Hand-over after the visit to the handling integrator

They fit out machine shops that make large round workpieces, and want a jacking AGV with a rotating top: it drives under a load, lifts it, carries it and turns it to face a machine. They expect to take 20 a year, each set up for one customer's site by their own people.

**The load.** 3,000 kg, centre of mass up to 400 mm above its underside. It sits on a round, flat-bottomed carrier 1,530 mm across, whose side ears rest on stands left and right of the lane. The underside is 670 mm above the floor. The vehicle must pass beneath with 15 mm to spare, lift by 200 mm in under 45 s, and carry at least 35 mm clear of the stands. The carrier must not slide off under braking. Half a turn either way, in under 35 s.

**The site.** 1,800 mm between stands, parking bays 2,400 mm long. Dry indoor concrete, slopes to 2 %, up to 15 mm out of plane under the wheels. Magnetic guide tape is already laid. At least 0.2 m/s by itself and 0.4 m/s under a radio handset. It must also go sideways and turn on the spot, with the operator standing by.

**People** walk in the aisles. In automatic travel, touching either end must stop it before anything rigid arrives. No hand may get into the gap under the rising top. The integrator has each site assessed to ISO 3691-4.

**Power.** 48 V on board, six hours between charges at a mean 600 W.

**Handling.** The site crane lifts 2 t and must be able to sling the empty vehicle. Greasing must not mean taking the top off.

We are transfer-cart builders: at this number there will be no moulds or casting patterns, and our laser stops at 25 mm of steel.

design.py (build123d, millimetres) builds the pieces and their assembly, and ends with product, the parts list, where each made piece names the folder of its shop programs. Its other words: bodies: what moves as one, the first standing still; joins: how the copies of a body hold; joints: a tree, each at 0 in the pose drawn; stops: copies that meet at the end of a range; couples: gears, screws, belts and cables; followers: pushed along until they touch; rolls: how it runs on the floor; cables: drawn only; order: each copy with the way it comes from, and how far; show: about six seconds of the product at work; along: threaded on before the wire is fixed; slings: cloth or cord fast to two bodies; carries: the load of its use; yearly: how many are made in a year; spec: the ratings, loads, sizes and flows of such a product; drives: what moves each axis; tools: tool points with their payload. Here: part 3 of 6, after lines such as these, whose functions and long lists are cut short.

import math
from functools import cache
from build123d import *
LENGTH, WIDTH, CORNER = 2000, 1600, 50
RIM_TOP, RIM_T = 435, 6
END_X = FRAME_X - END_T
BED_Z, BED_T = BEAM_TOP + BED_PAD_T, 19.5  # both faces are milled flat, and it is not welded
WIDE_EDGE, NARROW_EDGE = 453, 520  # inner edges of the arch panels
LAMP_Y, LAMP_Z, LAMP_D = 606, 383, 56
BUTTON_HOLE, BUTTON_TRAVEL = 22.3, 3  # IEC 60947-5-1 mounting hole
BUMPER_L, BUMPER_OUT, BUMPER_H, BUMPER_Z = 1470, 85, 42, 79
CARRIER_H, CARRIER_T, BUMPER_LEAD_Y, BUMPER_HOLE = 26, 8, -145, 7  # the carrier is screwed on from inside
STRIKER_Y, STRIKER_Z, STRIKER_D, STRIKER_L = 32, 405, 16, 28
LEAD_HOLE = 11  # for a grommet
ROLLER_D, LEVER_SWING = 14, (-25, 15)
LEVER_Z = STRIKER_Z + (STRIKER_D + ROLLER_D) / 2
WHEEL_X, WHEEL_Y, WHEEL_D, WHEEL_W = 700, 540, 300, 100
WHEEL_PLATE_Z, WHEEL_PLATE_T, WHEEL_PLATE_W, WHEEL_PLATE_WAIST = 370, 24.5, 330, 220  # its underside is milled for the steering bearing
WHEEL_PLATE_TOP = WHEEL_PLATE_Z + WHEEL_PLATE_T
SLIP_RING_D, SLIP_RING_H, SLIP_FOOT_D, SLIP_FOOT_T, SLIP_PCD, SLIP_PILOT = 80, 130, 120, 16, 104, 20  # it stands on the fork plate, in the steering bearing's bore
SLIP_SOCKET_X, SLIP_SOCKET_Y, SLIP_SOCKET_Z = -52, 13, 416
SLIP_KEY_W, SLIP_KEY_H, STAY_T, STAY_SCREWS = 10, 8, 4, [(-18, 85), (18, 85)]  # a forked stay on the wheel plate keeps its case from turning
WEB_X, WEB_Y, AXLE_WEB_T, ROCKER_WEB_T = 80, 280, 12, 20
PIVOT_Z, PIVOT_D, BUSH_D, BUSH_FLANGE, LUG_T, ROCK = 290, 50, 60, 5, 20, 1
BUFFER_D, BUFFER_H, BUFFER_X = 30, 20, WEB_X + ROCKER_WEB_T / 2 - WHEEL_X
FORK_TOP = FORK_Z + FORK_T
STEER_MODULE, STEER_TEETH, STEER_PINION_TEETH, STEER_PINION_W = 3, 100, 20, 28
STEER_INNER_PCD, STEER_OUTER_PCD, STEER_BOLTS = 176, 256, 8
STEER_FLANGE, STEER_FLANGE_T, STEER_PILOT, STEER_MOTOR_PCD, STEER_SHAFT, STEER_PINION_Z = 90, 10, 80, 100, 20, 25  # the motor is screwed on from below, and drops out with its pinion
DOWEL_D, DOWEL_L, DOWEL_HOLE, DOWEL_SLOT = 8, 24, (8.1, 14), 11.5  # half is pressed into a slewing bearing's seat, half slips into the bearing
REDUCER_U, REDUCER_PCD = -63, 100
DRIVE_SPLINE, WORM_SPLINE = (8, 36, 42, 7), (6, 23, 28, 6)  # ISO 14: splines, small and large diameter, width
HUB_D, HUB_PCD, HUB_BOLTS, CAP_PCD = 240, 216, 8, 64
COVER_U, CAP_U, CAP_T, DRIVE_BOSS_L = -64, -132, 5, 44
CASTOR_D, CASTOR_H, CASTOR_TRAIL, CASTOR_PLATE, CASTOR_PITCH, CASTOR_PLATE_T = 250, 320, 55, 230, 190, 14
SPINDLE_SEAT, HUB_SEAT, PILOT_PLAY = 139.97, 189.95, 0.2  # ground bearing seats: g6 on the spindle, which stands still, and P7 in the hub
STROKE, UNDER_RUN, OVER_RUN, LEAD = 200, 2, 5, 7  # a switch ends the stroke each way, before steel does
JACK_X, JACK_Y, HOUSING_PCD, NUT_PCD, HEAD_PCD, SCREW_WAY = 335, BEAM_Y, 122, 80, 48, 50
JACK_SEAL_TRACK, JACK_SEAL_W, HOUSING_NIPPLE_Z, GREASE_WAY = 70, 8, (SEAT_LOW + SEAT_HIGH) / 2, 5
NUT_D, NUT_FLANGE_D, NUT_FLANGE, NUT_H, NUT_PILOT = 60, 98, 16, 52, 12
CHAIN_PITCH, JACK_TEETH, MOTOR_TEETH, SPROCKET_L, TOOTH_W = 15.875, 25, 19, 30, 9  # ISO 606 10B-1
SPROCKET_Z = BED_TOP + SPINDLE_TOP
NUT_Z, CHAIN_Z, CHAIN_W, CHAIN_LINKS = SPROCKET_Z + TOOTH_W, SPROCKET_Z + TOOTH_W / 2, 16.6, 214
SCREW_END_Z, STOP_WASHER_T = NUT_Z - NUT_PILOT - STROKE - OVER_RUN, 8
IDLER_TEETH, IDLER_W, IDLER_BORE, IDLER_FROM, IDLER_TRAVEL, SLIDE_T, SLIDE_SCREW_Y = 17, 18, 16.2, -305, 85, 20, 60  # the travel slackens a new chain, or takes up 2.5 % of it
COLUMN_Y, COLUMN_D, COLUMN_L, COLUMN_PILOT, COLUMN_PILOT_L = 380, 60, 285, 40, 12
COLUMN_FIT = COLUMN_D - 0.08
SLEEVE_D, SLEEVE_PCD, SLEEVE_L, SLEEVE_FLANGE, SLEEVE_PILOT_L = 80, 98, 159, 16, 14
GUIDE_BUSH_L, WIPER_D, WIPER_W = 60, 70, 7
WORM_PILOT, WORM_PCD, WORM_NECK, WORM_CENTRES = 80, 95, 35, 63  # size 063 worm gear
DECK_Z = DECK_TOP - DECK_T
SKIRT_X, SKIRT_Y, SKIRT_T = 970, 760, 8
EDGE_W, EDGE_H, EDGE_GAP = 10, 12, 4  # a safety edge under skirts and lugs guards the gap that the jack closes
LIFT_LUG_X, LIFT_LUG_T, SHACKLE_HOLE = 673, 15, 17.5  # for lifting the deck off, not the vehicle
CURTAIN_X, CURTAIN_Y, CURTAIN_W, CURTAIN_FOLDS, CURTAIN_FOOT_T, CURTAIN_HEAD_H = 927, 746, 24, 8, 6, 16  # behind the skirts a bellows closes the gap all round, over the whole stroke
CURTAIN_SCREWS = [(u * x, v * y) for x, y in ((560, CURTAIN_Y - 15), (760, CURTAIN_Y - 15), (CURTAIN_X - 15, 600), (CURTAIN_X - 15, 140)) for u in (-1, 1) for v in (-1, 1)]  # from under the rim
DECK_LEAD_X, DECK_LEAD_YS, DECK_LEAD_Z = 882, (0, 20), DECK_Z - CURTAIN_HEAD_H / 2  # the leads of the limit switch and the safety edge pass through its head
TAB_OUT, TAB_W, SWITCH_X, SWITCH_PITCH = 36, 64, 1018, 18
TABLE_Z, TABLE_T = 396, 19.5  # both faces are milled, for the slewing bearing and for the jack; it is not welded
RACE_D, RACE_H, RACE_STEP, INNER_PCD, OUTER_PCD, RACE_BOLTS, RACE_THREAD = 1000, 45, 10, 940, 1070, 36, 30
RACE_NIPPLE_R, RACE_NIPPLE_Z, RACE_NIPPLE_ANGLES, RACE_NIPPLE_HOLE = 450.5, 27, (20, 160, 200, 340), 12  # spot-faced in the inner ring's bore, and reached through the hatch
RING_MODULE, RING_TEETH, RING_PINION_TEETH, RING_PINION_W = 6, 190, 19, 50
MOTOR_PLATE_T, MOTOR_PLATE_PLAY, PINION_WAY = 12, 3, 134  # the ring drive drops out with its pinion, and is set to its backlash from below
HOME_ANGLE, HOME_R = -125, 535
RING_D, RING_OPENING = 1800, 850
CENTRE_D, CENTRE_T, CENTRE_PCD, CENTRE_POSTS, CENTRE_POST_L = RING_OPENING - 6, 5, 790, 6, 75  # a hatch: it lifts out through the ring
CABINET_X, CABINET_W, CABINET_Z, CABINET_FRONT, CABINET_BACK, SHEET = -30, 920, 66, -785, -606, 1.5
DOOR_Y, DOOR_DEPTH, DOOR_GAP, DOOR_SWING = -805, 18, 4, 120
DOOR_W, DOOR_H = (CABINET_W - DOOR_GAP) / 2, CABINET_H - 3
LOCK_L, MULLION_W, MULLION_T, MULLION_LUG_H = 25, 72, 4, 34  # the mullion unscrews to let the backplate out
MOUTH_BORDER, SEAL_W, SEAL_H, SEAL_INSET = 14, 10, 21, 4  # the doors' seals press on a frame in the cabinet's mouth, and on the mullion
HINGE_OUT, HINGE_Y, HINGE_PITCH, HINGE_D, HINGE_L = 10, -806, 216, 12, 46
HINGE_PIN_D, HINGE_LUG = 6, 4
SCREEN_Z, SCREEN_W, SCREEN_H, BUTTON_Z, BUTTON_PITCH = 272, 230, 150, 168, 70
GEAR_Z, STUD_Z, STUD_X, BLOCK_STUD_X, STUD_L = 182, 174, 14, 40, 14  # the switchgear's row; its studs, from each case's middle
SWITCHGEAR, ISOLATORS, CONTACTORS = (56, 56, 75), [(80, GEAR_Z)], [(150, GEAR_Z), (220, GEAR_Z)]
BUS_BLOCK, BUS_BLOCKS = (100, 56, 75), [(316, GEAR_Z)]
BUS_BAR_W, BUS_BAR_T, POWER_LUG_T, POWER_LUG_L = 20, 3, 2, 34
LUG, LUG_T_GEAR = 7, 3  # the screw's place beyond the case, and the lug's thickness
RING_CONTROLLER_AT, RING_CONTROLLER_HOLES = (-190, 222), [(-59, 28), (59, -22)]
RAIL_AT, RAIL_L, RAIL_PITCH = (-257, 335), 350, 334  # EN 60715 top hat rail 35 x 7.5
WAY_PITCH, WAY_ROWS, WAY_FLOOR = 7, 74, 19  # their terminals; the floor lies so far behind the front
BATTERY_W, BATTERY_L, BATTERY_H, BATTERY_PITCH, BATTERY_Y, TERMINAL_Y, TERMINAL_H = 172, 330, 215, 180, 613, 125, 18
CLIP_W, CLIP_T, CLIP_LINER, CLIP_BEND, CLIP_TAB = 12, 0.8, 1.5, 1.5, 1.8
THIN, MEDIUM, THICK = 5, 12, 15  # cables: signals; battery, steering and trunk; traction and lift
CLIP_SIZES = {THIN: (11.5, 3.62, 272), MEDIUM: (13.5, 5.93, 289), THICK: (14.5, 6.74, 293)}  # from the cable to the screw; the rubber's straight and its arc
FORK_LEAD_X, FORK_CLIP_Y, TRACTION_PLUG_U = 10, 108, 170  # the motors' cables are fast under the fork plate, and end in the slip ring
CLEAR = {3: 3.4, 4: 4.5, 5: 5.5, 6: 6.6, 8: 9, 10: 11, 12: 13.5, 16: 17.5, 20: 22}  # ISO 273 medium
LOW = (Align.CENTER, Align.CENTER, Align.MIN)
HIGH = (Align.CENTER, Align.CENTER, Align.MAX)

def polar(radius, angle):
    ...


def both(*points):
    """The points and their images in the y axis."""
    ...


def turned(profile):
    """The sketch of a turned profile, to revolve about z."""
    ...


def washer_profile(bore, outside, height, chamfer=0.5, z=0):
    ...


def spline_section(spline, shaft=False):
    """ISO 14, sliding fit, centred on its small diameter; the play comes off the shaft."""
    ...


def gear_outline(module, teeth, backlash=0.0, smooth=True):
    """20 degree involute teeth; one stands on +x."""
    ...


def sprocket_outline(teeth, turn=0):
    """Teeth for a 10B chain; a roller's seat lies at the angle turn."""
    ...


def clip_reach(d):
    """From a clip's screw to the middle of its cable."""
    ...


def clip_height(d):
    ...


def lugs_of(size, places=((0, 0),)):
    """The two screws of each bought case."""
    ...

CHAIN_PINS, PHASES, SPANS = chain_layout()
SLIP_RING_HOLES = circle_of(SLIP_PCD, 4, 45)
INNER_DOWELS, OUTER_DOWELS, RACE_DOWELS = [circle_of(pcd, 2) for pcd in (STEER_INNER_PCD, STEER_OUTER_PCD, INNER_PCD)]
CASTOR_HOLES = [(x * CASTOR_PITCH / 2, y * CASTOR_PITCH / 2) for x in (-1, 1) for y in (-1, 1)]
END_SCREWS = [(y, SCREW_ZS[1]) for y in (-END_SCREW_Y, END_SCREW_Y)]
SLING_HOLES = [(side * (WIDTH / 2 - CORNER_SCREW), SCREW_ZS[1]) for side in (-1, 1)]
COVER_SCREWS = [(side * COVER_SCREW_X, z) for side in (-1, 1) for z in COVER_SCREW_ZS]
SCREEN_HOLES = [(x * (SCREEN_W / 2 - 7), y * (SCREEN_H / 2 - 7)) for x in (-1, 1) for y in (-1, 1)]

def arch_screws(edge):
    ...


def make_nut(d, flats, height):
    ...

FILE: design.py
def make_clinch_nut(d, shank, body, height):
    with BuildPart() as nut:
        revolve(turned([(d, -0.9, 0), (shank, -0.9, 0), (shank, 0, 0), (body, 0, 0), (body, height, 0), (d, height, 0)]))
    return nut.part


def make_standoff(d, flats, length, stud):
    """Male below, female above."""
    with BuildPart() as standoff:
        with BuildSketch():
            RegularPolygon(flats / 2, 6, major_radius=False)
        extrude(amount=length)
        Cylinder(d / 2, stud, align=HIGH)
        with Locations((0, 0, length)):
            Cylinder(d / 2, min(2.6 * d, length - 2), align=HIGH, mode=Mode.SUBTRACT)
    return standoff.part


def make_key(width, height, length):
    """DIN 6885 A; it lies along x, its floor on z = 0."""
    with BuildPart() as key:
        with BuildSketch():
            SlotOverall(length, width)
        extrude(amount=height)
        chamfer(key.faces().sort_by(Axis.Z)[0].edges() + key.faces().sort_by(Axis.Z)[-1].edges(), 0.3 if width < 10 else 0.5)
    return key.part


GREASE_NIPPLE_D = 6  # thread, major diameter
GREASE_NIPPLE_DEEP = 5.5  # length of the thread
GREASE_NIPPLE_AF = 7  # hexagon, across flats
GREASE_NIPPLE_BODY = 3  # height of the hexagon
GREASE_NIPPLE_ANGLE = 0  # the head's lean from the thread's axis
GREASE_NIPPLE_Z = 3  # height at which the head's axis leaves the thread's
GREASE_NIPPLE_OUT = 0  # along the head's axis to its foot
GREASE_NIPPLE_HEAD = 6.5  # diameter of the head's bead, which the coupler grips


def make_grease_nipple_nipple():
    lean = math.radians(GREASE_NIPPLE_ANGLE)
    along = (math.sin(lean), 0, math.cos(lean))
    with BuildPart() as nipple:
        Cylinder(GREASE_NIPPLE_D / 2, GREASE_NIPPLE_DEEP, align=(Align.CENTER, Align.CENTER, Align.MAX))
        chamfer(nipple.edges().group_by(Axis.Z)[0], 0.6)
        with BuildSketch():
            RegularPolygon(GREASE_NIPPLE_AF / 2, 6, major_radius=False, rotation=30)  # a flat faces +x
        extrude(amount=GREASE_NIPPLE_BODY)
        with BuildSketch(Plane(origin=(0, 0, GREASE_NIPPLE_Z), x_dir=(along[2], 0, -along[0]), z_dir=(0, -1, 0))):  # half the head
            f = GREASE_NIPPLE_OUT
            Polygon((0, 0), (3, 0), (3, f), (2.45, f + 1.4), (2.45, f + 2.8), (GREASE_NIPPLE_HEAD / 2, f + 3.8), (GREASE_NIPPLE_HEAD / 2, f + 4.9), (1.6, f + 7.5), (0, f + 7.5), align=None)
        revolve(axis=Axis((0, 0, GREASE_NIPPLE_Z), along))
        with Locations(Plane(origin=(0, 0, GREASE_NIPPLE_Z), x_dir=(along[2], 0, -along[0]), z_dir=along).offset(GREASE_NIPPLE_OUT + 7.5)):
            Cylinder(1, 1, mode=Mode.SUBTRACT)
            with Locations((0, 0, -0.9)):
                Sphere(0.9)  # the ball that closes it
        with Locations((0, 0, -GREASE_NIPPLE_DEEP)):
            Cylinder(1.25, GREASE_NIPPLE_DEEP + GREASE_NIPPLE_Z, align=(Align.CENTER, Align.CENTER, Align.MIN), mode=Mode.SUBTRACT)
    return nipple.part


STEER_KEY = (6, 6, 25)  # width, height, length
STEER_KEY_AT = Plane((6.5, 0, STEER_PINION_Z + STEER_PINION_W / 2), x_dir=(0, 0, 1), z_dir=(1, 0, 0))  # the keyway's floor
RING_SHOULDER, LIFT_SHOULDER = MOTOR_PLATE_T + TABLE_T + RACE_STEP, SPROCKET_Z - BED_Z


# ================================================================ bought: bearings and running gear
def roller_cone(bearing):
    """How far a taper roller's middle lies from the point where the cones meet, and that point's height."""
    bore, outside, width, inner, _, _, _, _, lean = bearing
    reach = (bore + outside) / 4 / math.sin(math.radians(lean))
    return reach, width - 0.53 * inner - reach * math.cos(math.radians(lean))


def make_bearing_cup(bearing):
    _, outside, _, _, cup, _, _, angle, _ = bearing
    apex, slope = roller_cone(bearing)[1], math.tan(math.radians(angle))
    with BuildPart() as ring:
        Cylinder(outside / 2, cup, align=LOW)
        fillet(ring.edges().filter_by(GeomType.CIRCLE).sort_by(Axis.Z)[0], 1.5)
        Cone(0.04 - apex * slope, 0.04 + (cup - apex) * slope, cup, align=LOW, mode=Mode.SUBTRACT)
    return ring.part


def make_bearing_cone(bearing):
    """The inner ring with its rollers and cage."""
    bore, outside, width, inner, _, roller, rollers, angle, lean = bearing
    (reach, apex), taper = roller_cone(bearing), math.radians(angle - lean)
    slope, long = math.tan(math.radians(lean) - taper), 0.68 * inner
    low, high = width - 0.87 * inner, width - 0.19 * inner  # the raceway lies between two ribs
    r_low, r_high = (low - apex) * slope + 0.05, (high - apex) * slope + 0.05
    cage, flare = (bore + outside) / 4 + 0.2 * roller, 0.41 * inner * math.tan(math.radians(lean))
    with BuildPart() as ring:
        with Locations((0, 0, (low + high) / 2)):
            Cone(cage - flare, cage + flare, 0.82 * inner)
            Cone(cage - flare - 0.12 * roller, cage + flare - 0.12 * roller, 0.82 * inner, mode=Mode.SUBTRACT)
        with Locations(*[Rot(0, 0, 360 * k / rollers) * Pos(0, 0, apex) * Rot(0, lean, 0) * Pos(0, 0, reach) for k in range(rollers)]):
            Cone((reach - long / 2) * math.tan(taper), (reach + long / 2) * math.tan(taper), long)
        with BuildSketch(Plane.XZ):
            Polygon((bore / 2, width - inner), (r_low + 0.12 * roller, width - inner), (r_low + 0.12 * roller, low), (r_low, low), (r_high, high),
                    (r_high + 0.35 * roller, high), (r_high + 0.35 * roller, width), (bore / 2, width), align=None)
        revolve(axis=Axis.Z)
        fillet(ring.edges().filter_by(GeomType.CIRCLE).group_by(Axis.Z)[-1].sort_by(SortBy.RADIUS)[0], 1.5)
    return ring.part


def make_shaft_seal(shaft, bore, width):
    """DIN 3760 AS; the air side lies on z = 0."""
    radius, room = shaft / 2, (bore - shaft) / 2
    ring = [(0.93, 0), (1, 0.1), (1, 0.9), (0.93, 1), (0.76, 1), (0.72, 0.95), (0.72, 0.28)]
    lip = [(0.3, 0.28), (0.25, 0.42), (0.3, 0.56), (0.3, 0.76), (0.36, 0.8), (0.36, 0.88), (0.3, 0.95), (0.23, 0.95), (0, 0.72), (0.205, 0.28), (0.22, 0)]
    dust_lip = [(0.25, 0.02), (0.25, 0.2), (0, 0.1), (0, 0.04)]
    scaled = lambda points, across: [(radius + a * across, b * width) for a, b in points]
    with BuildPart() as seal:
        with BuildSketch(Plane.XZ):
            with BuildLine():
                Polyline(*scaled(ring, room), *scaled(lip, width), close=True)
            make_face()
            with Locations((radius + 0.34 * width, 0.66 * width)):  # garter spring
                Circle(0.07 * width)
            with BuildLine():
                Polyline(*scaled(dust_lip, width), close=True)
            make_face()
        revolve(axis=Axis.Z)
    return seal.part


def make_wiper():
    with BuildPart() as wiper:
        revolve(turned([(COLUMN_D + 4, 0, 0), (WIPER_D, 0, 0.5), (WIPER_D, WIPER_W, 0), (COLUMN_D + 5, WIPER_W, 0), (COLUMN_D + 1.5, WIPER_W + 3, 0), (COLUMN_FIT, WIPER_W + 3, 0), (COLUMN_FIT, WIPER_W + 2, 0)]))
    return wiper.part


def make_pivot_bush():
    with BuildPart() as bush:
        revolve(turned([(PIVOT_D, -ROCKER_WEB_T, 0.5), (BUSH_D + 0.06, -ROCKER_WEB_T, 1), (BUSH_D + 0.06, 0, 0), (75, 0, 0), (75, BUSH_FLANGE, 0.5), (PIVOT_D, BUSH_FLANGE, 1)]))
    return bush.part


def make_tyre():
    with BuildPart() as tyre:
        Cylinder(WHEEL_D / 2, WHEEL_W)
        fillet(tyre.edges().filter_by(GeomType.CIRCLE), 8)
        Hole(HUB_D / 2 - 0.04)
    return tyre.part


def inner_race(bore, race, height, middle, ball):
    return turned([(bore, 0, 1), (race - 2, 0, 0), (race - 2, middle - ball / 2 + 1, 0), (race + ball - 0.2, middle, 0), (race - 2, middle + ball / 2 - 1, 0), (race - 2, height, 0), (bore, height, 1)])


def outer_race_bore(race, low, high, middle, ball):
    return turned([(0, low, 0), (race + 2, low, 0), (race + 2, middle - ball / 2 + 2.7, 0), (race + ball, middle, 0), (race + 2, middle + ball / 2 - 2.7, 0), (race + 2, high, 0), (0, high, 0)])


def dowel_seats(dowels):
    """A hole, and opposite it a slot along the line through both."""
    with BuildSketch() as sketch:
        with Locations(dowels[0]):
            Circle(DOWEL_HOLE[0] / 2)
        with Locations(dowels[1]):
            SlotOverall(DOWEL_SLOT, DOWEL_HOLE[0])
    return sketch.sketch


def make_steering_inner_race():
    with BuildPart() as race:
        revolve(inner_race(150, 214, 36, 20, 16))
        with Locations((0, 0, 36)):
            with PolarLocations(STEER_INNER_PCD / 2, STEER_BOLTS, 22.5):
                CounterBoreHole(CLEAR[10] / 2, 9, 11)
        with Locations(*INNER_DOWELS):
            Cylinder(DOWEL_HOLE[0] / 2, DOWEL_HOLE[1], align=LOW, mode=Mode.SUBTRACT)
    return race.part


def make_steering_outer_race():
    top = WHEEL_PLATE_Z - FORK_TOP
    with BuildPart() as race:
        extrude(Pos(0, 0, 4) * gear_outline(STEER_MODULE, STEER_TEETH, smooth=False), amount=30, dir=(0, 0, 1))
        with Locations((0, 0, 4)):
            Cylinder(142, top - 4, align=LOW)
        revolve(outer_race_bore(214, 4, top, 20, 16), mode=Mode.SUBTRACT)
        with PolarLocations(STEER_OUTER_PCD / 2, STEER_BOLTS, 22.5):
            Hole(10 / 2)
        extrude(Pos(0, 0, top) * dowel_seats(OUTER_DOWELS), amount=DOWEL_HOLE[1], dir=(0, 0, -1), mode=Mode.SUBTRACT)
    return race.part


def make_ring_inner_race():
    with BuildPart() as race:
        revolve(inner_race(900, RACE_D, RACE_H, 27, 22))
        with PolarLocations(INNER_PCD / 2, RACE_BOLTS, 5):
            Hole(CLEAR[12] / 2)
        extrude(dowel_seats(RACE_DOWELS), amount=DOWEL_HOLE[1], dir=(0, 0, 1), mode=Mode.SUBTRACT)
        with Locations(*RACE_NIPPLES):
            Cylinder(12 / 2, 5, align=LOW, mode=Mode.SUBTRACT)
            Cylinder(6 / 2, RACE_NIPPLE_HOLE, align=HIGH, mode=Mode.SUBTRACT)
    return race.part


def make_ring_outer_race():
    """Its origin is its underside."""
    with BuildPart() as race:
        extrude(gear_outline(RING_MODULE, RING_TEETH, smooth=False), amount=RACE_H, dir=(0, 0, 1))
        revolve(outer_race_bore(RACE_D, 0, RACE_H, 27 - RACE_STEP, 22), mode=Mode.SUBTRACT)
        with Locations((0, 0, RACE_H)):
            with PolarLocations(OUTER_PCD / 2, RACE_BOLTS):  # blind, so that the home switch sees its mark only
                Cylinder(12 / 2, RACE_THREAD, align=HIGH, mode=Mode.SUBTRACT)
        with Locations(polar(HOME_R, HOME_ANGLE)):
            Cylinder(9, 6, align=LOW, mode=Mode.SUBTRACT)
    return race.part


def make_castor_plate():
    top = CASTOR_H - CASTOR_PLATE_T
    with BuildPart() as plate:
        with BuildSketch(Plane.XY.offset(top)):
            RectangleRounded(CASTOR_PLATE, CASTOR_PLATE, 15)
            with Locations(*CASTOR_HOLES):
                Circle(CLEAR[12] / 2, mode=Mode.SUBTRACT)
        extrude(amount=CASTOR_PLATE_T)
        revolve(turned([(0, top, 0), (170, top, 0), (170, top - 12, 1), (50, top - 12, 0), (50, top - 34, 0), (70, top - 34, 0), (70, top - 42, 1), (0, top - 42, 0)]))  # race and kingpin
    return plate.part

def make_castor_fork():
    crown, axle = CASTOR_H - CASTOR_PLATE_T - 12, CASTOR_D / 2
    with BuildPart() as fork:
        with BuildSketch(Plane.XZ):
            Polygon((-55, crown - 10), (-55, crown - 50), (CASTOR_TRAIL - 32, axle - 14), (CASTOR_TRAIL + 35, axle), (60, crown - 10), align=None)
            with Locations((CASTOR_TRAIL, axle)):
                Circle(35)
        extrude(amount=68, both=True)
        Box(CASTOR_D, 2 * 57, 2 * crown, mode=Mode.SUBTRACT)
        revolve(turned(washer_profile(50.1, 176, 21.9, 1, crown - 21.9)))
        with Locations((CASTOR_TRAIL, 0, axle)):
            Cylinder(15, 148, rotation=(90, 0, 0))
    return fork.part


def make_castor_wheel():
    with BuildPart() as wheel:
        revolve(turned([(30.1, -56.5, 0), (70, -56.5, 0), (76, -40, 0), (196, -40, 0), (204, -54, 0), (CASTOR_D, -54, 5), (CASTOR_D, -3, 3), (210, -3, 0), (210, 3, 0), (CASTOR_D, 3, 3),
                        (CASTOR_D, 54, 5), (204, 54, 0), (196, 40, 0), (76, 40, 0), (70, 56.5, 0), (30.1, 56.5, 0)]))
    return wheel.part


def make_buffer():
    with BuildPart() as buffer:
        Cylinder(BUFFER_D / 2, BUFFER_H, align=LOW)
        Cylinder(8 / 2, 10, align=HIGH)
    return buffer.part


def make_slip_ring_rotor():
    """Its foot stands on z = 0; the motors' cables plug into its underside, through the fork plate's slot."""
    with BuildPart() as rotor:
        revolve(turned([(0, -4, 0), (SLIP_PILOT - PILOT_PLAY, -4, 0.5), (SLIP_PILOT - PILOT_PLAY, 0, 0), (SLIP_FOOT_D, 0, 0.5), (SLIP_FOOT_D, SLIP_FOOT_T, 1), (40, SLIP_FOOT_T, 0),
                        (40, SLIP_FOOT_T + 10, 0), (50, SLIP_FOOT_T + 10, 0), (50, SLIP_RING_H - 8, 0), (0, SLIP_RING_H - 8, 0)]))
        with Locations(*SLIP_RING_HOLES):
            Hole(CLEAR[5] / 2)
    return rotor.part


def make_slip_ring_case():
    low = SLIP_FOOT_T + 2
    with BuildPart() as case:
        with Locations((0, 0, low)):
            Cylinder(SLIP_RING_D / 2, SLIP_RING_H - low, align=LOW)
        chamfer(case.edges().filter_by(GeomType.CIRCLE), 2)
        with Locations((0, 0, WHEEL_PLATE_TOP - FORK_TOP)):  # key for the stay
            Box(SLIP_KEY_W, SLIP_RING_D / 2 + SLIP_KEY_H, 30, align=(Align.CENTER, Align.MIN, Align.CENTER))
        with Locations((0, 0, SLIP_SOCKET_Z - FORK_TOP)):  # two sockets
            Box(-SLIP_SOCKET_X, 4 * SLIP_SOCKET_Y, 2 * SLIP_SOCKET_Y, align=(Align.MAX, Align.CENTER, Align.CENTER))
        revolve(turned([(0, low, 0), (40.1, low, 0), (40.1, low + 7.9, 0), (50.1, low + 7.9, 0), (50.1, SLIP_RING_H - 7.9, 0), (0, SLIP_RING_H - 7.9, 0)]), mode=Mode.SUBTRACT)
    return case.part


# ================================================================ bought: motors and gears
def make_traction_reducer():
    with BuildPart() as case:
        revolve(turned([(45.2, -68, 0), (79.96, -68, 1), (79.96, REDUCER_U, 0), (116, REDUCER_U, 1), (116, 42, 1), (24.2, 42, 0), (24.2, 30, 0), (96, 30, 0), (96, -40, 0), (45.2, -40, 0)]))
        with Locations((0, 0, REDUCER_U)):
            with PolarLocations(REDUCER_PCD / 2, 4, 45):
                Cylinder(10 / 2, 20, align=LOW, mode=Mode.SUBTRACT)
    return case.part


def make_traction_carrier():
    shoulder = CAP_U + DRIVE_BOSS_L + 4
    with BuildPart() as carrier:
        revolve(turned([(0, shoulder, 0), (45, shoulder, 1), (45, -39.9, 0), (94, -39.9, 1), (94, 5, 1), (0, 5, 0)]))
        extrude(Pos(0, 0, shoulder) * spline_section(DRIVE_SPLINE, shaft=True), amount=DRIVE_BOSS_L + 2, dir=(0, 0, -1))
        chamfer(carrier.faces().sort_by(Axis.Z)[0].edges().filter_by(GeomType.CIRCLE), 0.5)
    return carrier.part


def make_traction_sun():
    with BuildPart() as sun:
        revolve(turned([(0, 5.1, 0), (36, 5.1, 1), (36, 29.9, 1), (24, 29.9, 0), (24, 42, 0), (0, 42, 0)]))
    return sun.part


def make_traction_stator():
    with BuildPart() as stator:
        revolve(turned([(19.2, 42, 0), (118, 42, 1), (118, 185, 2), (19.2, 185, 0), (19.2, 170, 0), (70, 170, 0), (70, 56, 0), (19.2, 56, 0)]))
        with Locations((0, -64, TRACTION_PLUG_U)):  # plug
            Box(40, 22, 28)
    return stator.part


def make_traction_rotor():
    with BuildPart() as rotor:
        revolve(turned([(0, 42, 0), (19, 42, 0), (19, 60, 0), (68.6, 60, 0), (68.6, 166, 0), (19, 166, 0), (19, 228, 0), (0, 228, 0)]))
    return rotor.part


def make_traction_brake():
    with BuildPart() as brake:
        revolve(turned(washer_profile(19.2, 104, 33, 2, 185)))
        with Locations((-50, 0, 202)):
            Box(45, 14, 5, align=(Align.MAX, Align.CENTER, Align.CENTER))
        with Locations((-100, 0, 202)):
            Cylinder(11, 14)
    return brake.part


def make_traction_encoder():
    with BuildPart() as encoder:
        revolve(turned([(19.2, 218, 0), (62, 218, 0), (62, 240, 3), (0, 240, 0), (0, 229, 0), (19.2, 229, 0)]))
    return encoder.part


def make_steering_motor():
    with BuildPart() as case:
        with BuildSketch():
            Rectangle(STEER_FLANGE, STEER_FLANGE)
            Circle(STEER_MOTOR_PCD / 2 + 8, mode=Mode.INTERSECT)
            Circle(STEER_PILOT / 4, mode=Mode.SUBTRACT)
            with PolarLocations(STEER_MOTOR_PCD / 2, 4, 45):
                Circle(CLEAR[6] / 2, mode=Mode.SUBTRACT)
        extrude(amount=-STEER_FLANGE_T)
        revolve(turned([(26.2, 4, 0), (STEER_PILOT - 0.04, 4, 0.5), (STEER_PILOT - 0.04, -95, 2), (54, -95, 0), (54, -222, 3), (0, -222, 0), (0, -40, 0), (26.2, -40, 0)]))
        with BuildSketch(Plane.XY.offset(-95)):
            RectangleRounded(60, 60, 6)
        extrude(amount=-100)
        with Locations((0, 42, -160)):  # angled plug
            Box(22, 28, 22)
    return case.part


def make_steering_output():
    end = STEER_PINION_Z + STEER_PINION_W - 0.5
    with BuildPart() as shaft:
        revolve(turned([(0, -39.9, 0), (26, -39.9, 0), (26, STEER_PINION_Z, 0), (STEER_SHAFT - 0.02, STEER_PINION_Z, 0), (STEER_SHAFT - 0.02, end, 0.5), (0, end, 0)]))
        with BuildSketch(STEER_KEY_AT):
            SlotOverall(STEER_KEY[2], STEER_KEY[0])
        extrude(amount=STEER_KEY[1], mode=Mode.SUBTRACT)
        with Locations((0, 0, end)):
            Cylinder(6 / 2, 15, align=HIGH, mode=Mode.SUBTRACT)
    return shaft.part


def worm_gear_motor(square, neck=4):
    """The face that is screwed on lies at z = 0; the motor points to -x. The output's outer bearing lies at the top of the neck."""
    with BuildPart() as case:
        with BuildSketch():
            with Locations((0, 15)):
                RectangleRounded(144, 174, 18)
        extrude(amount=-112)
        Cylinder(WORM_PILOT / 2 - 0.02, min(neck, 12), align=LOW)
        Cylinder(WORM_PILOT / 2 - 5, neck, align=LOW)
        axis = Plane((-72, WORM_CENTRES, -56), z_dir=(-1, 0, 0), x_dir=(0, 1, 0))
        with BuildSketch(axis):
            Circle(36)
        extrude(amount=222)
        with BuildSketch(axis.offset(25)):
            RectangleRounded(80, 80, 8) if square else Circle(40)
        extrude(amount=150)
        with Locations((0, 0, -96)):
            Cylinder(WORM_NECK / 2 + 0.1, 96 + neck, align=LOW, mode=Mode.SUBTRACT)
        with PolarLocations(WORM_PCD / 2, 4, 45):
            Cylinder(8 / 2, 18, align=HIGH, mode=Mode.SUBTRACT)
    return case.part


def make_lift_motor():
    return worm_gear_motor(True, LIFT_SHOULDER - 6)


def make_ring_motor():
    return worm_gear_motor(False)


def worm_output(shoulder, hub):
    end = shoulder + hub - 0.5
    with BuildPart() as shaft:
        revolve(turned([(0, -95.9, 0), (WORM_NECK, -95.9, 0), (WORM_NECK, shoulder, 0.5), (0, shoulder, 0)]))
        extrude(Pos(0, 0, shoulder) * spline_section(WORM_SPLINE, shaft=True), amount=end - shoulder, dir=(0, 0, 1))
        chamfer(shaft.faces().sort_by(Axis.Z)[-1].edges().filter_by(GeomType.CIRCLE), 0.5)
        with Locations((0, 0, end)):
            Cylinder(8 / 2, 20, align=HIGH, mode=Mode.SUBTRACT)
    return shaft.part


def make_lift_output():
    return worm_output(LIFT_SHOULDER, SPROCKET_L)


def make_ring_output():
    return worm_output(RING_SHOULDER, RING_PINION_W)


def make_lead_screw():
    """Tr40 x 7; its head bears under the table, at z = 0, and lands on the nut below the stroke."""
    head, outlet, end = NUT_Z + NUT_H + UNDER_RUN - TABLE_Z, NUT_Z + (NUT_H - NUT_PILOT) / 2 - TABLE_Z, SCREW_END_Z - TABLE_Z
    with BuildPart() as screw:
        revolve(turned([(0, end, 0), (40, end, 2), (40, head, 0), (66, head, 0.5), (66, 0, 1), (0, 0, 0)]))
        with PolarLocations(HEAD_PCD / 2, 4):
            Cylinder(8 / 2, 20, align=HIGH, mode=Mode.SUBTRACT)
        with Locations((0, 0, end)):
            Cylinder(16 / 2, 36, align=LOW, mode=Mode.SUBTRACT)
        Cylinder(GREASE_WAY / 2, GREASE_WAY - outlet, align=HIGH, mode=Mode.SUBTRACT)
        with Locations(Location((0, 0, outlet), (0, 90, 0))):
            Cylinder(GREASE_WAY / 2 - 1, 40, align=LOW, mode=Mode.SUBTRACT)
    return screw.part


def make_lead_nut():
    """The flange bears on the sprocket, at z = 0. The thread's radial play is 0.25."""
    with BuildPart() as nut:
        revolve(turned([(40.5, -NUT_PILOT, 0.3), (NUT_D - 0.05, -NUT_PILOT, 0.5), (NUT_D - 0.05, 0, 0), (NUT_FLANGE_D, 0, 0.5), (NUT_FLANGE_D, NUT_FLANGE, 1), (NUT_D, NUT_FLANGE, 0), (NUT_D, NUT_H, 1), (40.5, NUT_H, 1)]))
        with PolarLocations(NUT_PCD / 2, 4):
            Hole(CLEAR[8] / 2)
    return nut.part


def make_jack_sprocket():
    with BuildPart() as sprocket:
        extrude(sprocket_outline(JACK_TEETH), amount=TOOTH_W)
        Hole(NUT_D / 2)
        with PolarLocations(NUT_PCD / 2, 4):
            Hole(CLEAR[8] / 2)
    return sprocket.part


def make_motor_sprocket():
    with BuildPart() as sprocket:
        extrude(sprocket_outline(MOTOR_TEETH), amount=TOOTH_W)
        Cylinder(30, SPROCKET_L, align=LOW)
        extrude(spline_section(WORM_SPLINE), amount=SPROCKET_L, dir=(0, 0, 1), mode=Mode.SUBTRACT)
    return sprocket.part


def make_idler_inner_ring():
    with BuildPart() as ring:
        revolve(turned([(IDLER_BORE, 0, 0.5), (25, 0, 0), (25, 6, 0), (31, 6, 0), (31, IDLER_W - 6, 0), (25, IDLER_W - 6, 0), (25, IDLER_W, 0), (IDLER_BORE, IDLER_W, 0.5)]))
    return ring.part


def make_idler_sprocket():
    with BuildPart() as sprocket:
        extrude(Pos(0, 0, (IDLER_W - TOOTH_W) / 2) * sprocket_outline(IDLER_TEETH), amount=TOOTH_W)
        with Locations((0, 0, IDLER_W / 2)):
            Cylinder(22, IDLER_W - 6)
            Cylinder(31.1 / 2, IDLER_W - 11.9, mode=Mode.SUBTRACT)
        Hole(26 / 2)
    return sprocket.part


def make_chain():
    with BuildPart() as chain:
        with BuildSketch(Plane.XY.offset(4.8), Plane.XY.offset(-CHAIN_W / 2)):
            with BuildLine():
                Polyline(*CHAIN_PINS, close=True)
            loop = make_face()
            offset(amount=7.3, kind=Kind.INTERSECTION)
            add(offset(loop, amount=-7.3, kind=Kind.INTERSECTION, mode=Mode.PRIVATE), mode=Mode.SUBTRACT)
        extrude(amount=CHAIN_W / 2 - 4.8, dir=(0, 0, 1))
        with Locations(*CHAIN_PINS):
            Cylinder(10.16 / 2, 9.6)
    return chain.part


# ================================================================ bought: electrical gear and fittings
def make_battery():
    with BuildPart() as battery:
        with BuildSketch():
            RectangleRounded(BATTERY_W, BATTERY_L, 6)
        extrude(amount=BATTERY_H)
        with Locations((0, -TERMINAL_Y, BATTERY_H), (0, TERMINAL_Y, BATTERY_H)):
            Cylinder(10, TERMINAL_H, align=LOW)
        with Locations(*[(0, side * TERMINAL_Y, BATTERY_H + TERMINAL_H) for side in (-1, 1)]):
            Cylinder(8 / 2, 14, align=HIGH, mode=Mode.SUBTRACT)
        with Locations(*[(0, side * BATTERY_L / 2, BATTERY_H - 35) for side in (-1, 1)]):  # a grip at each end
            Box(100, 40, 28, mode=Mode.SUBTRACT)
    return battery.part


def make_battery_fuse():
    """A bar on the pole, which carries two fuses."""
    with BuildPart() as block:
        with BuildSketch():
            SlotCenterPoint((0, -25), (0, 0), 22)
            Circle(CLEAR[8] / 2, mode=Mode.SUBTRACT)
        extrude(amount=4)
        with BuildSketch():
            with Locations((0, -45)):
                RectangleRounded(56, 36, 4)
        extrude(amount=34)
    return block.part


def make_clip_band(d):
    """The cable runs along y, and the screw is at +x."""
    loop, bend, end = clip_height(d) - CLIP_T / 2, CLIP_BEND + CLIP_T / 2, clip_reach(d) + CLIP_W / 2
    upper = CLIP_TAB - CLIP_T / 2
    fall = math.degrees(math.asin((clip_height(d) - upper - bend) / (loop + bend)))
    knee = polar(loop + bend, fall)[0]
    with BuildPart() as band:
        with BuildLine(Plane.XZ) as path:
            Line((end, CLIP_T / 2), (0, CLIP_T / 2))
            CenterArc((0, clip_height(d)), loop, -90, -270 - fall)
            CenterArc((knee, upper + bend), bend, 180 - fall, 90 + fall)
            Line((knee, upper), (end, upper))
        with BuildSketch(Plane(origin=(end, 0, CLIP_T / 2), x_dir=(0, 1, 0), z_dir=(-1, 0, 0))):
            Rectangle(CLIP_W, CLIP_T)
        sweep(path=path.line)
        with Locations((clip_reach(d), 0)):
            Cylinder(5.3 / 2, 10, mode=Mode.SUBTRACT)
        fillet(band.edges().filter_by(Axis.Z).group_by(Axis.X)[-1], 0.4 * CLIP_W)
    return band.part


def make_clip_liner(d):
    _, straight, arc = CLIP_SIZES[d]
    with BuildPart() as liner:
        with BuildSketch(Plane.YZ) as section:
            with Locations((0, CLIP_LINER / 2)):
                Rectangle(CLIP_W + 2.4, 2 * CLIP_T + CLIP_LINER)
            with Locations((0, CLIP_T / 2)):
                Rectangle(CLIP_W + 0.1, CLIP_T + 0.1, mode=Mode.SUBTRACT)
            with Locations((0, -0.5)):
                Rectangle(CLIP_W - 4, 1.2, mode=Mode.SUBTRACT)
        extrude(amount=straight)
        revolve(section.sketch, axis=Axis((0, 0, clip_height(d)), (0, 1, 0)), revolution_arc=arc)
        split(bisect_by=Plane.XY)
    return liner.part


def make_antenna():
    with BuildPart() as antenna:
        revolve(turned([(0, -12, 0), (20, -12, 0.5), (20, 0, 0), (46, 0, 0), (46, 15, 5), (0, 15, 0)]))
    return antenna.part


def make_power_lug():
    """Its barrel points to -y."""
    with BuildPart() as lug:
        with BuildSketch():
            SlotCenterPoint((0, -6), (0, 0), 16)
            Circle(8.4 / 2, mode=Mode.SUBTRACT)
        extrude(amount=POWER_LUG_T)
        with Locations(Location((0, -POWER_LUG_L, 5), (-90, 0, 0))):
            Cylinder(5, POWER_LUG_L - 16, align=LOW)
    return lug.part


def make_case(size, plugs=0, studs=0, fins=0):
    """A bought case with a lug above and below; plugs and studs are on its front, fins along its side."""
    width, height, depth = size
    with BuildPart() as case:
        with BuildSketch():
            RectangleRounded(width, height, 3)
        extrude(amount=depth)
        with BuildSketch():
            RectangleRounded(min(width, 30), height + 2 * LUG + 12, 4)
            with Locations(*lugs_of(size)):
                Circle(CLEAR[4] / 2, mode=Mode.SUBTRACT)
        extrude(amount=LUG_T_GEAR)
        if plugs:
            with Locations((0, 0, depth)):
                with GridLocations(0, height / (plugs + 0.5), 1, plugs):
                    Box(0.4 * width, 0.6 * height / plugs, 14, mode=Mode.SUBTRACT)
        if studs:
            with Locations((0, 0, depth)):
                with GridLocations(width / studs, 0, studs, 1):
                    Cylinder(4, 10, align=LOW)
        if fins:
            with Locations((width / 2, 0, depth / 2)):
                with Locations(*[(0, 0, (k - (fins - 1) / 2) * depth / (fins + 1)) for k in range(fins)]):
                    Box(12, height, 4, mode=Mode.SUBTRACT)
    return case.part


def switchgear(size, stud_x):
    """A case with two M8 studs, and a barrier between them."""
    with BuildPart() as case:
        add(make_case(size))
        with Locations((0, STUD_Z - GEAR_Z, size[2])):
            Box(2 * stud_x - BUS_BAR_W - 5, BUS_BAR_W + 4, STUD_L, align=LOW)
            with GridLocations(2 * stud_x, 0, 2, 1):
                Cylinder(8 / 2, STUD_L, align=LOW)
    return case.part


def make_isolator():
    with BuildPart() as isolator:
        add(switchgear(SWITCHGEAR, STUD_X))
        with Locations((0, 16, SWITCHGEAR[2])):
            Cylinder(11, 8, align=LOW)
            Box(22, 6, 22, align=LOW)
    return isolator.part


def make_contactor():
    with BuildPart() as contactor:
        add(switchgear(SWITCHGEAR, STUD_X))
        with Locations((0, 17, SWITCHGEAR[2])):  # plug for the coil and the mirror contact
            Box(30, 12, 14, mode=Mode.SUBTRACT)
    return contactor.part


def make_bus_block():
    with BuildPart() as block:
        add(switchgear(BUS_BLOCK, BLOCK_STUD_X))
        with Locations((0, 16, BUS_BLOCK[2])):  # a shrouded plus and minus for each way
            with GridLocations(14, 10, 6, 2):
                Box(8, 8, 14, mode=Mode.SUBTRACT)
    return block.part


CONTROLLER_BASE, CONTROLLER_FLOOR, CONTROLLER_ROW = 11, 14, -23  # the seat of its screws; the floor of its plugs' pockets, and their row
CONTROLLER_PLUGS, CONTROLLER_BLADES = {"logic": (-39, 7), "programmer": (-14, 2), "brake": (-2, 1)}, (13, 22, 31, 40)  # (x, ways)


def make_ring_controller():
    with BuildPart() as controller:
        with BuildSketch():
            RectangleRounded(131, 72, 6)
        extrude(amount=CONTROLLER_BASE)
        fillet(controller.faces().sort_by(Axis.Z)[-1].edges(), 2)
        with BuildSketch(Plane.XY.offset(CONTROLLER_BASE)):  # the terrace leaves room for the two screws
            RectangleRounded(125, 66, 4)
            with Locations(*[(x + math.copysign(5, x), y + math.copysign(7, y)) for x, y in RING_CONTROLLER_HOLES]):
                RectangleRounded(24, 28, 6, mode=Mode.SUBTRACT)
            with Locations(*both((28, -33))):
                Circle(3, mode=Mode.SUBTRACT)
        extrude(amount=5)
        with BuildSketch(Plane.XY.offset(CONTROLLER_FLOOR)):
            for x, length in [(x, 4.2 * ways + 3) for x, ways in CONTROLLER_PLUGS.values()] + [(x + 4.5, 15) for x in CONTROLLER_BLADES[::2]]:
                with Locations((x, CONTROLLER_ROW)):
                    RectangleRounded(length, 12, 1)
            with Locations(*[(x, CONTROLLER_ROW + 3) for x in (-59, 6, 47)]):
                Circle(1.2)
        extrude(amount=2, mode=Mode.SUBTRACT)
        with BuildSketch(Plane.XY.offset(16)):
            with Locations((2, 9)):
                RectangleRounded(106, 46, 5)
        extrude(amount=8)
        with BuildSketch(Plane.XY.offset(24)):
            with Locations((25, 9)):
                Ellipse(42, 23)
                Rectangle(30, 46, align=(Align.MIN, Align.CENTER))
                with Locations((30, 0)):
                    Rectangle(20, 50, align=(Align.MIN, Align.CENTER), mode=Mode.SUBTRACT)
        extrude(amount=15)
        with BuildSketch(Plane.XZ.offset(14)):  # the cover slopes up to the nose
            Polygon((-46, 24), (0, 24), (0, 31), align=None)
        extrude(amount=-46)
        Box(30, 72, 1.2, align=LOW, mode=Mode.SUBTRACT)
        with Locations(*RING_CONTROLLER_HOLES):
            Hole(8 / 2)
    return controller.part


def make_controller_plug(ways):
    """Two rows of pins at a pitch of 4.2, with a latch."""
    with BuildPart() as plug:
        Box(4.2 * ways + 1.2, 9.6, 12, align=LOW)
        with Locations((0, -4.8, 8)):
            Box(3.4, 2.8, 3.4)
        with Locations((0, 0, 12)):
            with GridLocations(4.2, 4.2, ways, 2):
                Box(3.5, 3.5, 8, align=HIGH, mode=Mode.SUBTRACT)
    return plug.part


def make_controller_blade():
    with BuildPart() as blade:
        Box(0.8, 6.3, 11, align=LOW)
    return blade.part


def make_rail():
    with BuildPart() as rail:
        with BuildSketch(Plane.YZ):
            Polygon(*both((13.5, 0), (13.5, 6.5), (17.5, 6.5), (17.5, 7.5), (12.5, 7.5), (12.5, 1)), align=None)
        extrude(amount=RAIL_L / 2, both=True)
        with GridLocations(RAIL_PITCH, 0, 2, 1):
            Hole(CLEAR[4] / 2)
    return rail.part


def make_rail_unit(width, depth):
    """A module that clips on the rail, with a row of terminals above and below."""
    with BuildPart() as unit:
        with Locations((0, 0, 4)):
            Box(width, 90, depth - WAY_FLOOR, align=LOW)
            Box(width, 56, depth - 4, align=LOW)
        with BuildSketch(Plane.YZ):
            Polygon(*both((14, 0), (14, 6.5), (17.5, 6.5), (17.5, 7.5)), align=None)
        extrude(amount=width, both=True, mode=Mode.SUBTRACT)
        with Locations((0, 0, depth - WAY_FLOOR)):
            with GridLocations(WAY_PITCH, WAY_ROWS, int(width / WAY_PITCH), 2):
                Box(5, 5, 8, align=LOW, mode=Mode.SUBTRACT)
    return unit.part


def make_screen_case():
    with BuildPart() as case:
        with BuildSketch():
            RectangleRounded(SCREEN_W, SCREEN_H, 5)
        extrude(amount=8)
        Box(SCREEN_W - 30, SCREEN_H - 30, 38, align=HIGH)
        with Locations((0, 0, 8)):
            Box(176, 106, 2, align=HIGH, mode=Mode.SUBTRACT)
        with Locations(*SCREEN_HOLES):
            Cylinder(4 / 2, 7, align=LOW, mode=Mode.SUBTRACT)
    return case.part


def make_screen_glass():
    with BuildPart() as glass:
        with Locations((0, 0, 6)):
            Box(173, 103, 1, align=LOW)
    return glass.part


def make_button_barrel():
    """22 mm operator: the collar seats at z = 0."""
    with BuildPart() as barrel:
        revolve(turned([(0, -14, 0), (22, -14, 0), (22, 0, 0), (29.5, 0, 0), (29.5, 11, 1.5), (18, 11, 0), (18, 8, 0), (20, 8, 0), (20, 4 - BUTTON_TRAVEL, 0), (0, 4 - BUTTON_TRAVEL, 0)]))
    return barrel.part


def make_button_contacts():
    with BuildPart() as contacts:
        with Locations((0, 0, -14)):
            Box(29.5, 29.5, 6, align=HIGH)
        with Locations((0, 0, -20)):
            with GridLocations(10, 0, 2, 1):
                Box(9.7, 38, 27, align=HIGH)
    return contacts.part


def make_stop_head():
    with BuildPart() as head:
        with Locations((0, 0, 20)):
            Cylinder(20, 17, align=LOW)
        fillet(head.edges().group_by(Axis.Z)[-1], 9)
        add(make_button_cap(22))
    return head.part


def make_button_cap(top=12.5):
    with BuildPart() as cap:
        revolve(turned([(0, 4, 0), (19.9, 4, 0), (19.9, 8, 0), (17.9, 8, 0), (17.9, top, 1), (0, top, 0)]))
    return cap.part


def make_switch_key():
    with BuildPart() as key:
        add(make_button_cap())
        with BuildSketch(Plane.YZ):
            with Locations((0, 21)):
                RectangleRounded(19, 19, 5)
        extrude(amount=1.2, both=True)
    return key.part


def make_lamp_base():
    with BuildPart() as base:
        revolve(turned([(0, -42, 0), (20, -42, 1), (20, -16, 0), (22, -16, 0), (22, 0, 0), (LAMP_D + 2, 0, 0), (LAMP_D + 2, 9, 1), (0, 9, 0)]))
    return base.part


def make_lamp_dome():
    with BuildPart() as dome:
        with Locations((0, 0, 9)):
            Cylinder(LAMP_D / 2 - 1, 25, align=LOW)
        fillet(dome.edges().group_by(Axis.Z)[-1], 22)
    return dome.part


def make_gland(thread, depth, bore, body, height, flats, collar):
    with BuildPart() as gland:
        revolve(turned([(bore, -depth, 0), (thread, -depth, 0.5), (thread, 0, 0), (body, 0, 0), (body, height, 3), (bore, height, 0)]))
        add(make_nut(thread, flats, collar))
    return gland.part


def make_grommet():
    """The flange seats at z = 0."""
    with BuildPart() as grommet:
        revolve(turned([(5.2, -6, 0), (LEAD_HOLE, -6, 0.5), (LEAD_HOLE, 0, 0), (17, 0, 0), (17, 3, 1), (5.2, 3, 0)]))
    return grommet.part


def make_socket(thread, out):
    with BuildPart() as part:
        revolve(turned([(0, -thread, 0), (thread, -thread, 0.5), (thread, 0, 0), (thread + 8, 0, 0), (thread + 8, 4, 1), (thread + 2, 4, 0), (thread + 2, out, 1), (thread - 4, out, 0), (thread - 4, 3, 0), (0, 3, 0)]))
        with Locations((0, thread / 2 - 2, 3)):  # key
            Box(2, 3, out - 4, align=LOW)
    return part.part


def make_vent():
    with BuildPart() as vent:
        revolve(turned([(9, -8, 0), (16, -8, 0.5), (16, 0, 0), (21, 0, 0), (21, 9, 2), (0, 9, 0), (0, 6, 0), (9, 6, 0)]))
        with Locations(Location((0, 0, 4), (0, 90, 0))):
            Cylinder(1.5, 21, mode=Mode.SUBTRACT)
    return vent.part


def make_door_seal():
    with BuildPart() as seal:
        for wall, mode in ((0, Mode.ADD), (1.5, Mode.SUBTRACT)):
            with BuildSketch(Plane.XY.offset(wall)):
                RectangleRounded(DOOR_W - 2 * (SEAL_INSET + wall), DOOR_H - 2 * (SEAL_INSET + wall), SEAL_W + 2 - wall)
                RectangleRounded(DOOR_W - 2 * (SEAL_INSET + SEAL_W - wall), DOOR_H - 2 * (SEAL_INSET + SEAL_W - wall), 2 + wall, mode=Mode.SUBTRACT)
            extrude(amount=SEAL_H - 3 * wall, mode=mode)
    return seal.part


def make_legend_plate():
    with BuildPart() as plate:
        with BuildSketch():
            RectangleRounded(42, 13, 1.5)
        extrude(amount=1)
    return plate.part


def make_safety_edge():
    outside = (EDGE_W - SKIRT_T) / 2
    with BuildPart() as edge:
        with BuildSketch():
            Rectangle(2 * (SKIRT_X + outside), 2 * (SKIRT_Y + outside))
            with GridLocations(2 * LIFT_LUG_X, 0, 2, 1):
                Rectangle(LIFT_LUG_T, WIDTH - 2)
            Rectangle(2 * (SKIRT_X + outside - EDGE_W), 2 * (SKIRT_Y + outside - EDGE_W), mode=Mode.SUBTRACT)
        extrude(amount=-EDGE_H)
        chamfer(edge.faces().sort_by(Axis.Z)[0].edges(), 2)
    return edge.part


def curtain_outline(inset, z):
    with BuildSketch(Plane.XY.offset(z)) as outline:
        Rectangle(2 * (CURTAIN_X - inset), 2 * (CURTAIN_Y - inset))
    return outline.sketch


def make_curtain_foot():
    """An angle; the folds stack outside its upright leg."""
    with BuildPart() as foot:
        extrude(curtain_outline(0, 0), amount=CURTAIN_FOOT_T)
        extrude(curtain_outline(CURTAIN_W + 1, 0), amount=20)
        extrude(curtain_outline(CURTAIN_W + 3, 0), amount=20, mode=Mode.SUBTRACT)
        with Locations(*CURTAIN_SCREWS):
            Hole(4 / 2)
    return foot.part


def make_curtain():
    """It is drawn shut."""
    land, pleat = CURTAIN_W / 4, (DECK_Z - CURTAIN_HEAD_H - RIM_TOP - CURTAIN_FOOT_T) / (2 * CURTAIN_FOLDS)
    with BuildPart() as folds:
        for inset, mode in ((0, Mode.ADD), (land, Mode.SUBTRACT)):
            loft([curtain_outline(inset + k % 2 * (CURTAIN_W - land), k * pleat) for k in range(2 * CURTAIN_FOLDS + 1)], ruled=True, mode=mode)
    return folds.part


def make_curtain_head():
    """A channel, open outward; it hangs under z = 0."""
    with BuildPart() as head:
        for z in (-2, -CURTAIN_HEAD_H):
            extrude(curtain_outline(0, z), amount=2)
        extrude(curtain_outline(CURTAIN_W - 2, 0), amount=-CURTAIN_HEAD_H)
        extrude(curtain_outline(CURTAIN_W, 0), amount=-CURTAIN_HEAD_H, mode=Mode.SUBTRACT)
        with Locations(Plane.YZ.offset(CURTAIN_X)):
            with Locations(*[(y, DECK_LEAD_Z - DECK_Z) for y in DECK_LEAD_YS]):
                Cylinder(THIN / 2 + 0.5, CURTAIN_W, align=HIGH, mode=Mode.SUBTRACT)
    return head.part


def make_hatch_seal():
    """It lies round the hatch's edge; its lip wipes the ring's bore."""
    with BuildPart() as seal:
        revolve(turned([(CENTRE_D, 0, 0), (CENTRE_D + 2.5, 0, 0), (CENTRE_D + 2.5, CENTRE_T - 0.5, 0), (RING_OPENING, CENTRE_T + 2.5, 0), (RING_OPENING, CENTRE_T + 4, 0), (CENTRE_D, CENTRE_T, 0)]))
    return seal.part


def make_limit_switch():
    """It hangs under z = 0."""
    with BuildPart() as switch:
        with BuildSketch():
            RectangleRounded(30, 36, 3)
        extrude(amount=-44)
        with GridLocations(0, SWITCH_PITCH, 1, 2):
            Cylinder(5 / 2, 14, align=HIGH, mode=Mode.SUBTRACT)
    return switch.part


def make_limit_switch_head():
    """The lever's shaft lies along z, at the origin; a pocket ends its swing."""
    with BuildPart() as head:
        with BuildSketch(Plane.XZ.offset(LEVER_Z + 44 - DECK_Z)):
            RectangleRounded(24, 24, 5)
        extrude(amount=36)
        with Locations((0, 0, 12)):
            Cylinder(3.05, 14, align=HIGH, mode=Mode.SUBTRACT)
        add(sector(6.1, LEVER_SWING[0] - 20, LEVER_SWING[1] + 20, 1.9, 6.1), mode=Mode.SUBTRACT)
    return head.part


def make_limit_switch_lever():
    with BuildPart() as lever:
        with BuildSketch(Plane.XY.offset(12.1)):
            SlotCenterPoint((STRIKER_Y / 2, 0), (STRIKER_Y, 0), 10)
        extrude(amount=3)
        with Locations((0, 0, 12.1)):
            Cylinder(3, 14, align=HIGH)
        add(sector(6, -20, 20, 2, 6))
        with Locations((STRIKER_Y, 0, 12.1)):
            Cylinder(ROLLER_D / 2, 10, align=HIGH)
    return lever.part


def make_proximity_switch(reach):
    """Its lock nut seats at z = 0."""
    with BuildPart() as switch:
        revolve(turned([(0, -30, 0), (12, -30, 0.5), (12, reach, 0.5), (0, reach, 0)]))
        with Locations((0, 0, -4)):
            add(make_nut(11, 17, 4))
    return switch.part


HOME_REACH, TOP_REACH = TABLE_T + RACE_STEP - 2, (SLEEVE_D - COLUMN_D) / 2 - 1.5


def make_bumper():
    """A hollow sensing profile; its back lies on z = 0."""
    with BuildPart() as bumper:
        with BuildSketch(Plane.YZ) as section:
            Polygon((-BUMPER_H / 2, 0), (BUMPER_H / 2, 0), (BUMPER_H / 2, 40), (6, BUMPER_OUT), (-BUMPER_H / 2 + 4, BUMPER_OUT), (-BUMPER_H / 2, 40), align=None)
            fillet(section.vertices().group_by(Axis.Y)[-1], 9)
        extrude(amount=BUMPER_L / 2, both=True)
        with Locations((0, -2, 42)):
            Box(BUMPER_L - 20, 20, 52, mode=Mode.SUBTRACT)
        Box(BUMPER_L - 59, CARRIER_H + 0.4, CARRIER_T + 0.05, align=LOW, mode=Mode.SUBTRACT)
    return bumper.part


def sector(radius, start, end, z0, z1):
    with BuildPart() as part:
        with BuildSketch(Plane.XZ.rotated((0, 0, start))):
            with Locations((0, z0)):
                Rectangle(radius, z1 - z0, align=Align.MIN)
        revolve(revolution_arc=end - start)
    return part.part


def make_hinge_fixed_half():
    """The axis is z; the cabinet's side lies at -x. A lug stops the door."""
    half = HINGE_L / 2
    with BuildPart() as hinge:
        revolve(turned([(0, -half, 0), (HINGE_D, -half, 1), (HINGE_D, 0, 0), (0, 0, 0)]))
        with BuildSketch():
            Polygon((-5, 0), (-1, 0), (-1, 26), (3 - HINGE_OUT, 32), (3 - HINGE_OUT, 44), (-HINGE_OUT, 44), (-HINGE_OUT, 22), (-5, 22), align=None)
        extrude(amount=half, dir=(0, 0, -1))
        add(sector(HINGE_D / 2, 0, 60, 0, HINGE_LUG))
        Hole(HINGE_PIN_D / 2)
    return hinge.part


def make_hinge_moving_half():
    half = HINGE_L / 2
    with BuildPart() as hinge:
        Cylinder(HINGE_D / 2, half, align=LOW)
        with Locations((-HINGE_OUT, 0, 0.2)):
            Box(HINGE_OUT - 4, 18, half - 0.2, align=Align.MIN)
        Hole(HINGE_PIN_D / 2 + 0.05)
        add(sector(HINGE_D / 2 + 0.5, -DOOR_SWING, 60, 0, HINGE_LUG + 0.2), mode=Mode.SUBTRACT)
    return hinge.part


def make_hinge_pin():
    half = HINGE_L / 2
    with BuildPart() as pin:
        revolve(turned([(0, 3 - half, 0), (HINGE_PIN_D, 3 - half, 0.5), (HINGE_PIN_D, half + 0.1, 0), (9, half + 0.1, 0), (9, half + 2, 0.5), (0, half + 2, 0)]))
    return pin.part


def make_lock_barrel():
    with BuildPart() as barrel:
        with BuildSketch():
            Circle(19 / 2)
            Rectangle(16, 20, mode=Mode.INTERSECT)
        extrude(amount=-LOCK_L)
        Cone(12, 10, 4, align=LOW)
        Hole(6.05)
        add(sector(7.6, -20, 110, -LOCK_L, 3.2 - LOCK_L), mode=Mode.SUBTRACT)  # a quarter turn for the plug's lug
        with Locations((0, 0, 4)):
            Cylinder(7.05, 2, align=HIGH, mode=Mode.SUBTRACT)
    return barrel.part


def make_lock_plug():
    with BuildPart() as plug:
        revolve(turned([(0, -LOCK_L - 0.1, 0), (12, -LOCK_L - 0.1, 0), (12, 2.05, 0), (14, 2.05, 0), (14, 4.5, 0.5), (0, 4.5, 0)]))
        add(sector(7.5, -20, 20, -LOCK_L - 0.1, 3 - LOCK_L))
        with Locations((0, 0, -LOCK_L - 0.1)):
            Box(7, 7, 2, align=HIGH)
        with Locations((0, 0, 4.5)):
            Box(2, 8, 10, align=HIGH, mode=Mode.SUBTRACT)
    return plug.part


def make_lock_cam():
    with BuildPart() as cam:
        with BuildSketch(Plane.XY.offset(-LOCK_L - 0.1)):
            SlotCenterPoint((-18.5, 0), (0, 0), 16)
            Rectangle(7, 7, mode=Mode.SUBTRACT)
        extrude(amount=-2)
    return cam.part


def make_door_catch():
    with BuildPart() as catch:
        Cylinder(7, CABINET_FRONT - DOOR_Y - SHEET, align=LOW)
        Cylinder(4 / 2, 5, align=HIGH)
    return catch.part

# ================================================================ places
X, Y, Z, NX, NY, NZ = (1, 0, 0), (0, 1, 0), (0, 0, 1), (-1, 0, 0), (0, -1, 0), (0, 0, -1)
HALF_TURN, FLIP = Rot(0, 0, 180), Rot(180, 0, 0)


def facing(way, x, y, z):
    """A place whose z points that way; on a wall its y points up."""
    return Location(Plane((x, y, z), x_dir={X: Y, NX: NY, Y: NX}.get(way, X), z_dir=way))


def at(points, z):
    return [Pos(x, y, z) for x, y in points]


def each(places, inside):
    return [p * q for p in places for q in inside]


def pair(*places):
    """The places, and the same half a turn round the vehicle."""
    return each([Location(), HALF_TURN], places)


def behind(places, depth):
    return each(places, [Pos(0, 0, -depth) * FLIP])


RIGHT_END = facing(X, END_X, 0, 0)
END_SKIN = facing(X, LENGTH / 2, 0, 0)  # the end panel's outside
SIDE_PANEL_SCREWS = ([facing(NY, x, -WIDTH / 2, z) for x, z in arch_screws(WIDE_EDGE)] + [facing(NY, -x, -WIDTH / 2, z) for x, z in arch_screws(NARROW_EDGE)]
                     + [facing(Y, side * x, WIDTH / 2, z) for side in (-1, 1) for x, z in arch_screws(WIDE_EDGE)] + [facing(Y, x, WIDTH / 2, z) for x, z in COVER_SCREWS])
END_PANEL_SCREWS, SLING_POINTS = [pair(*each([END_SKIN], at(holes, 0))) for holes in (END_SCREWS, SLING_HOLES)]
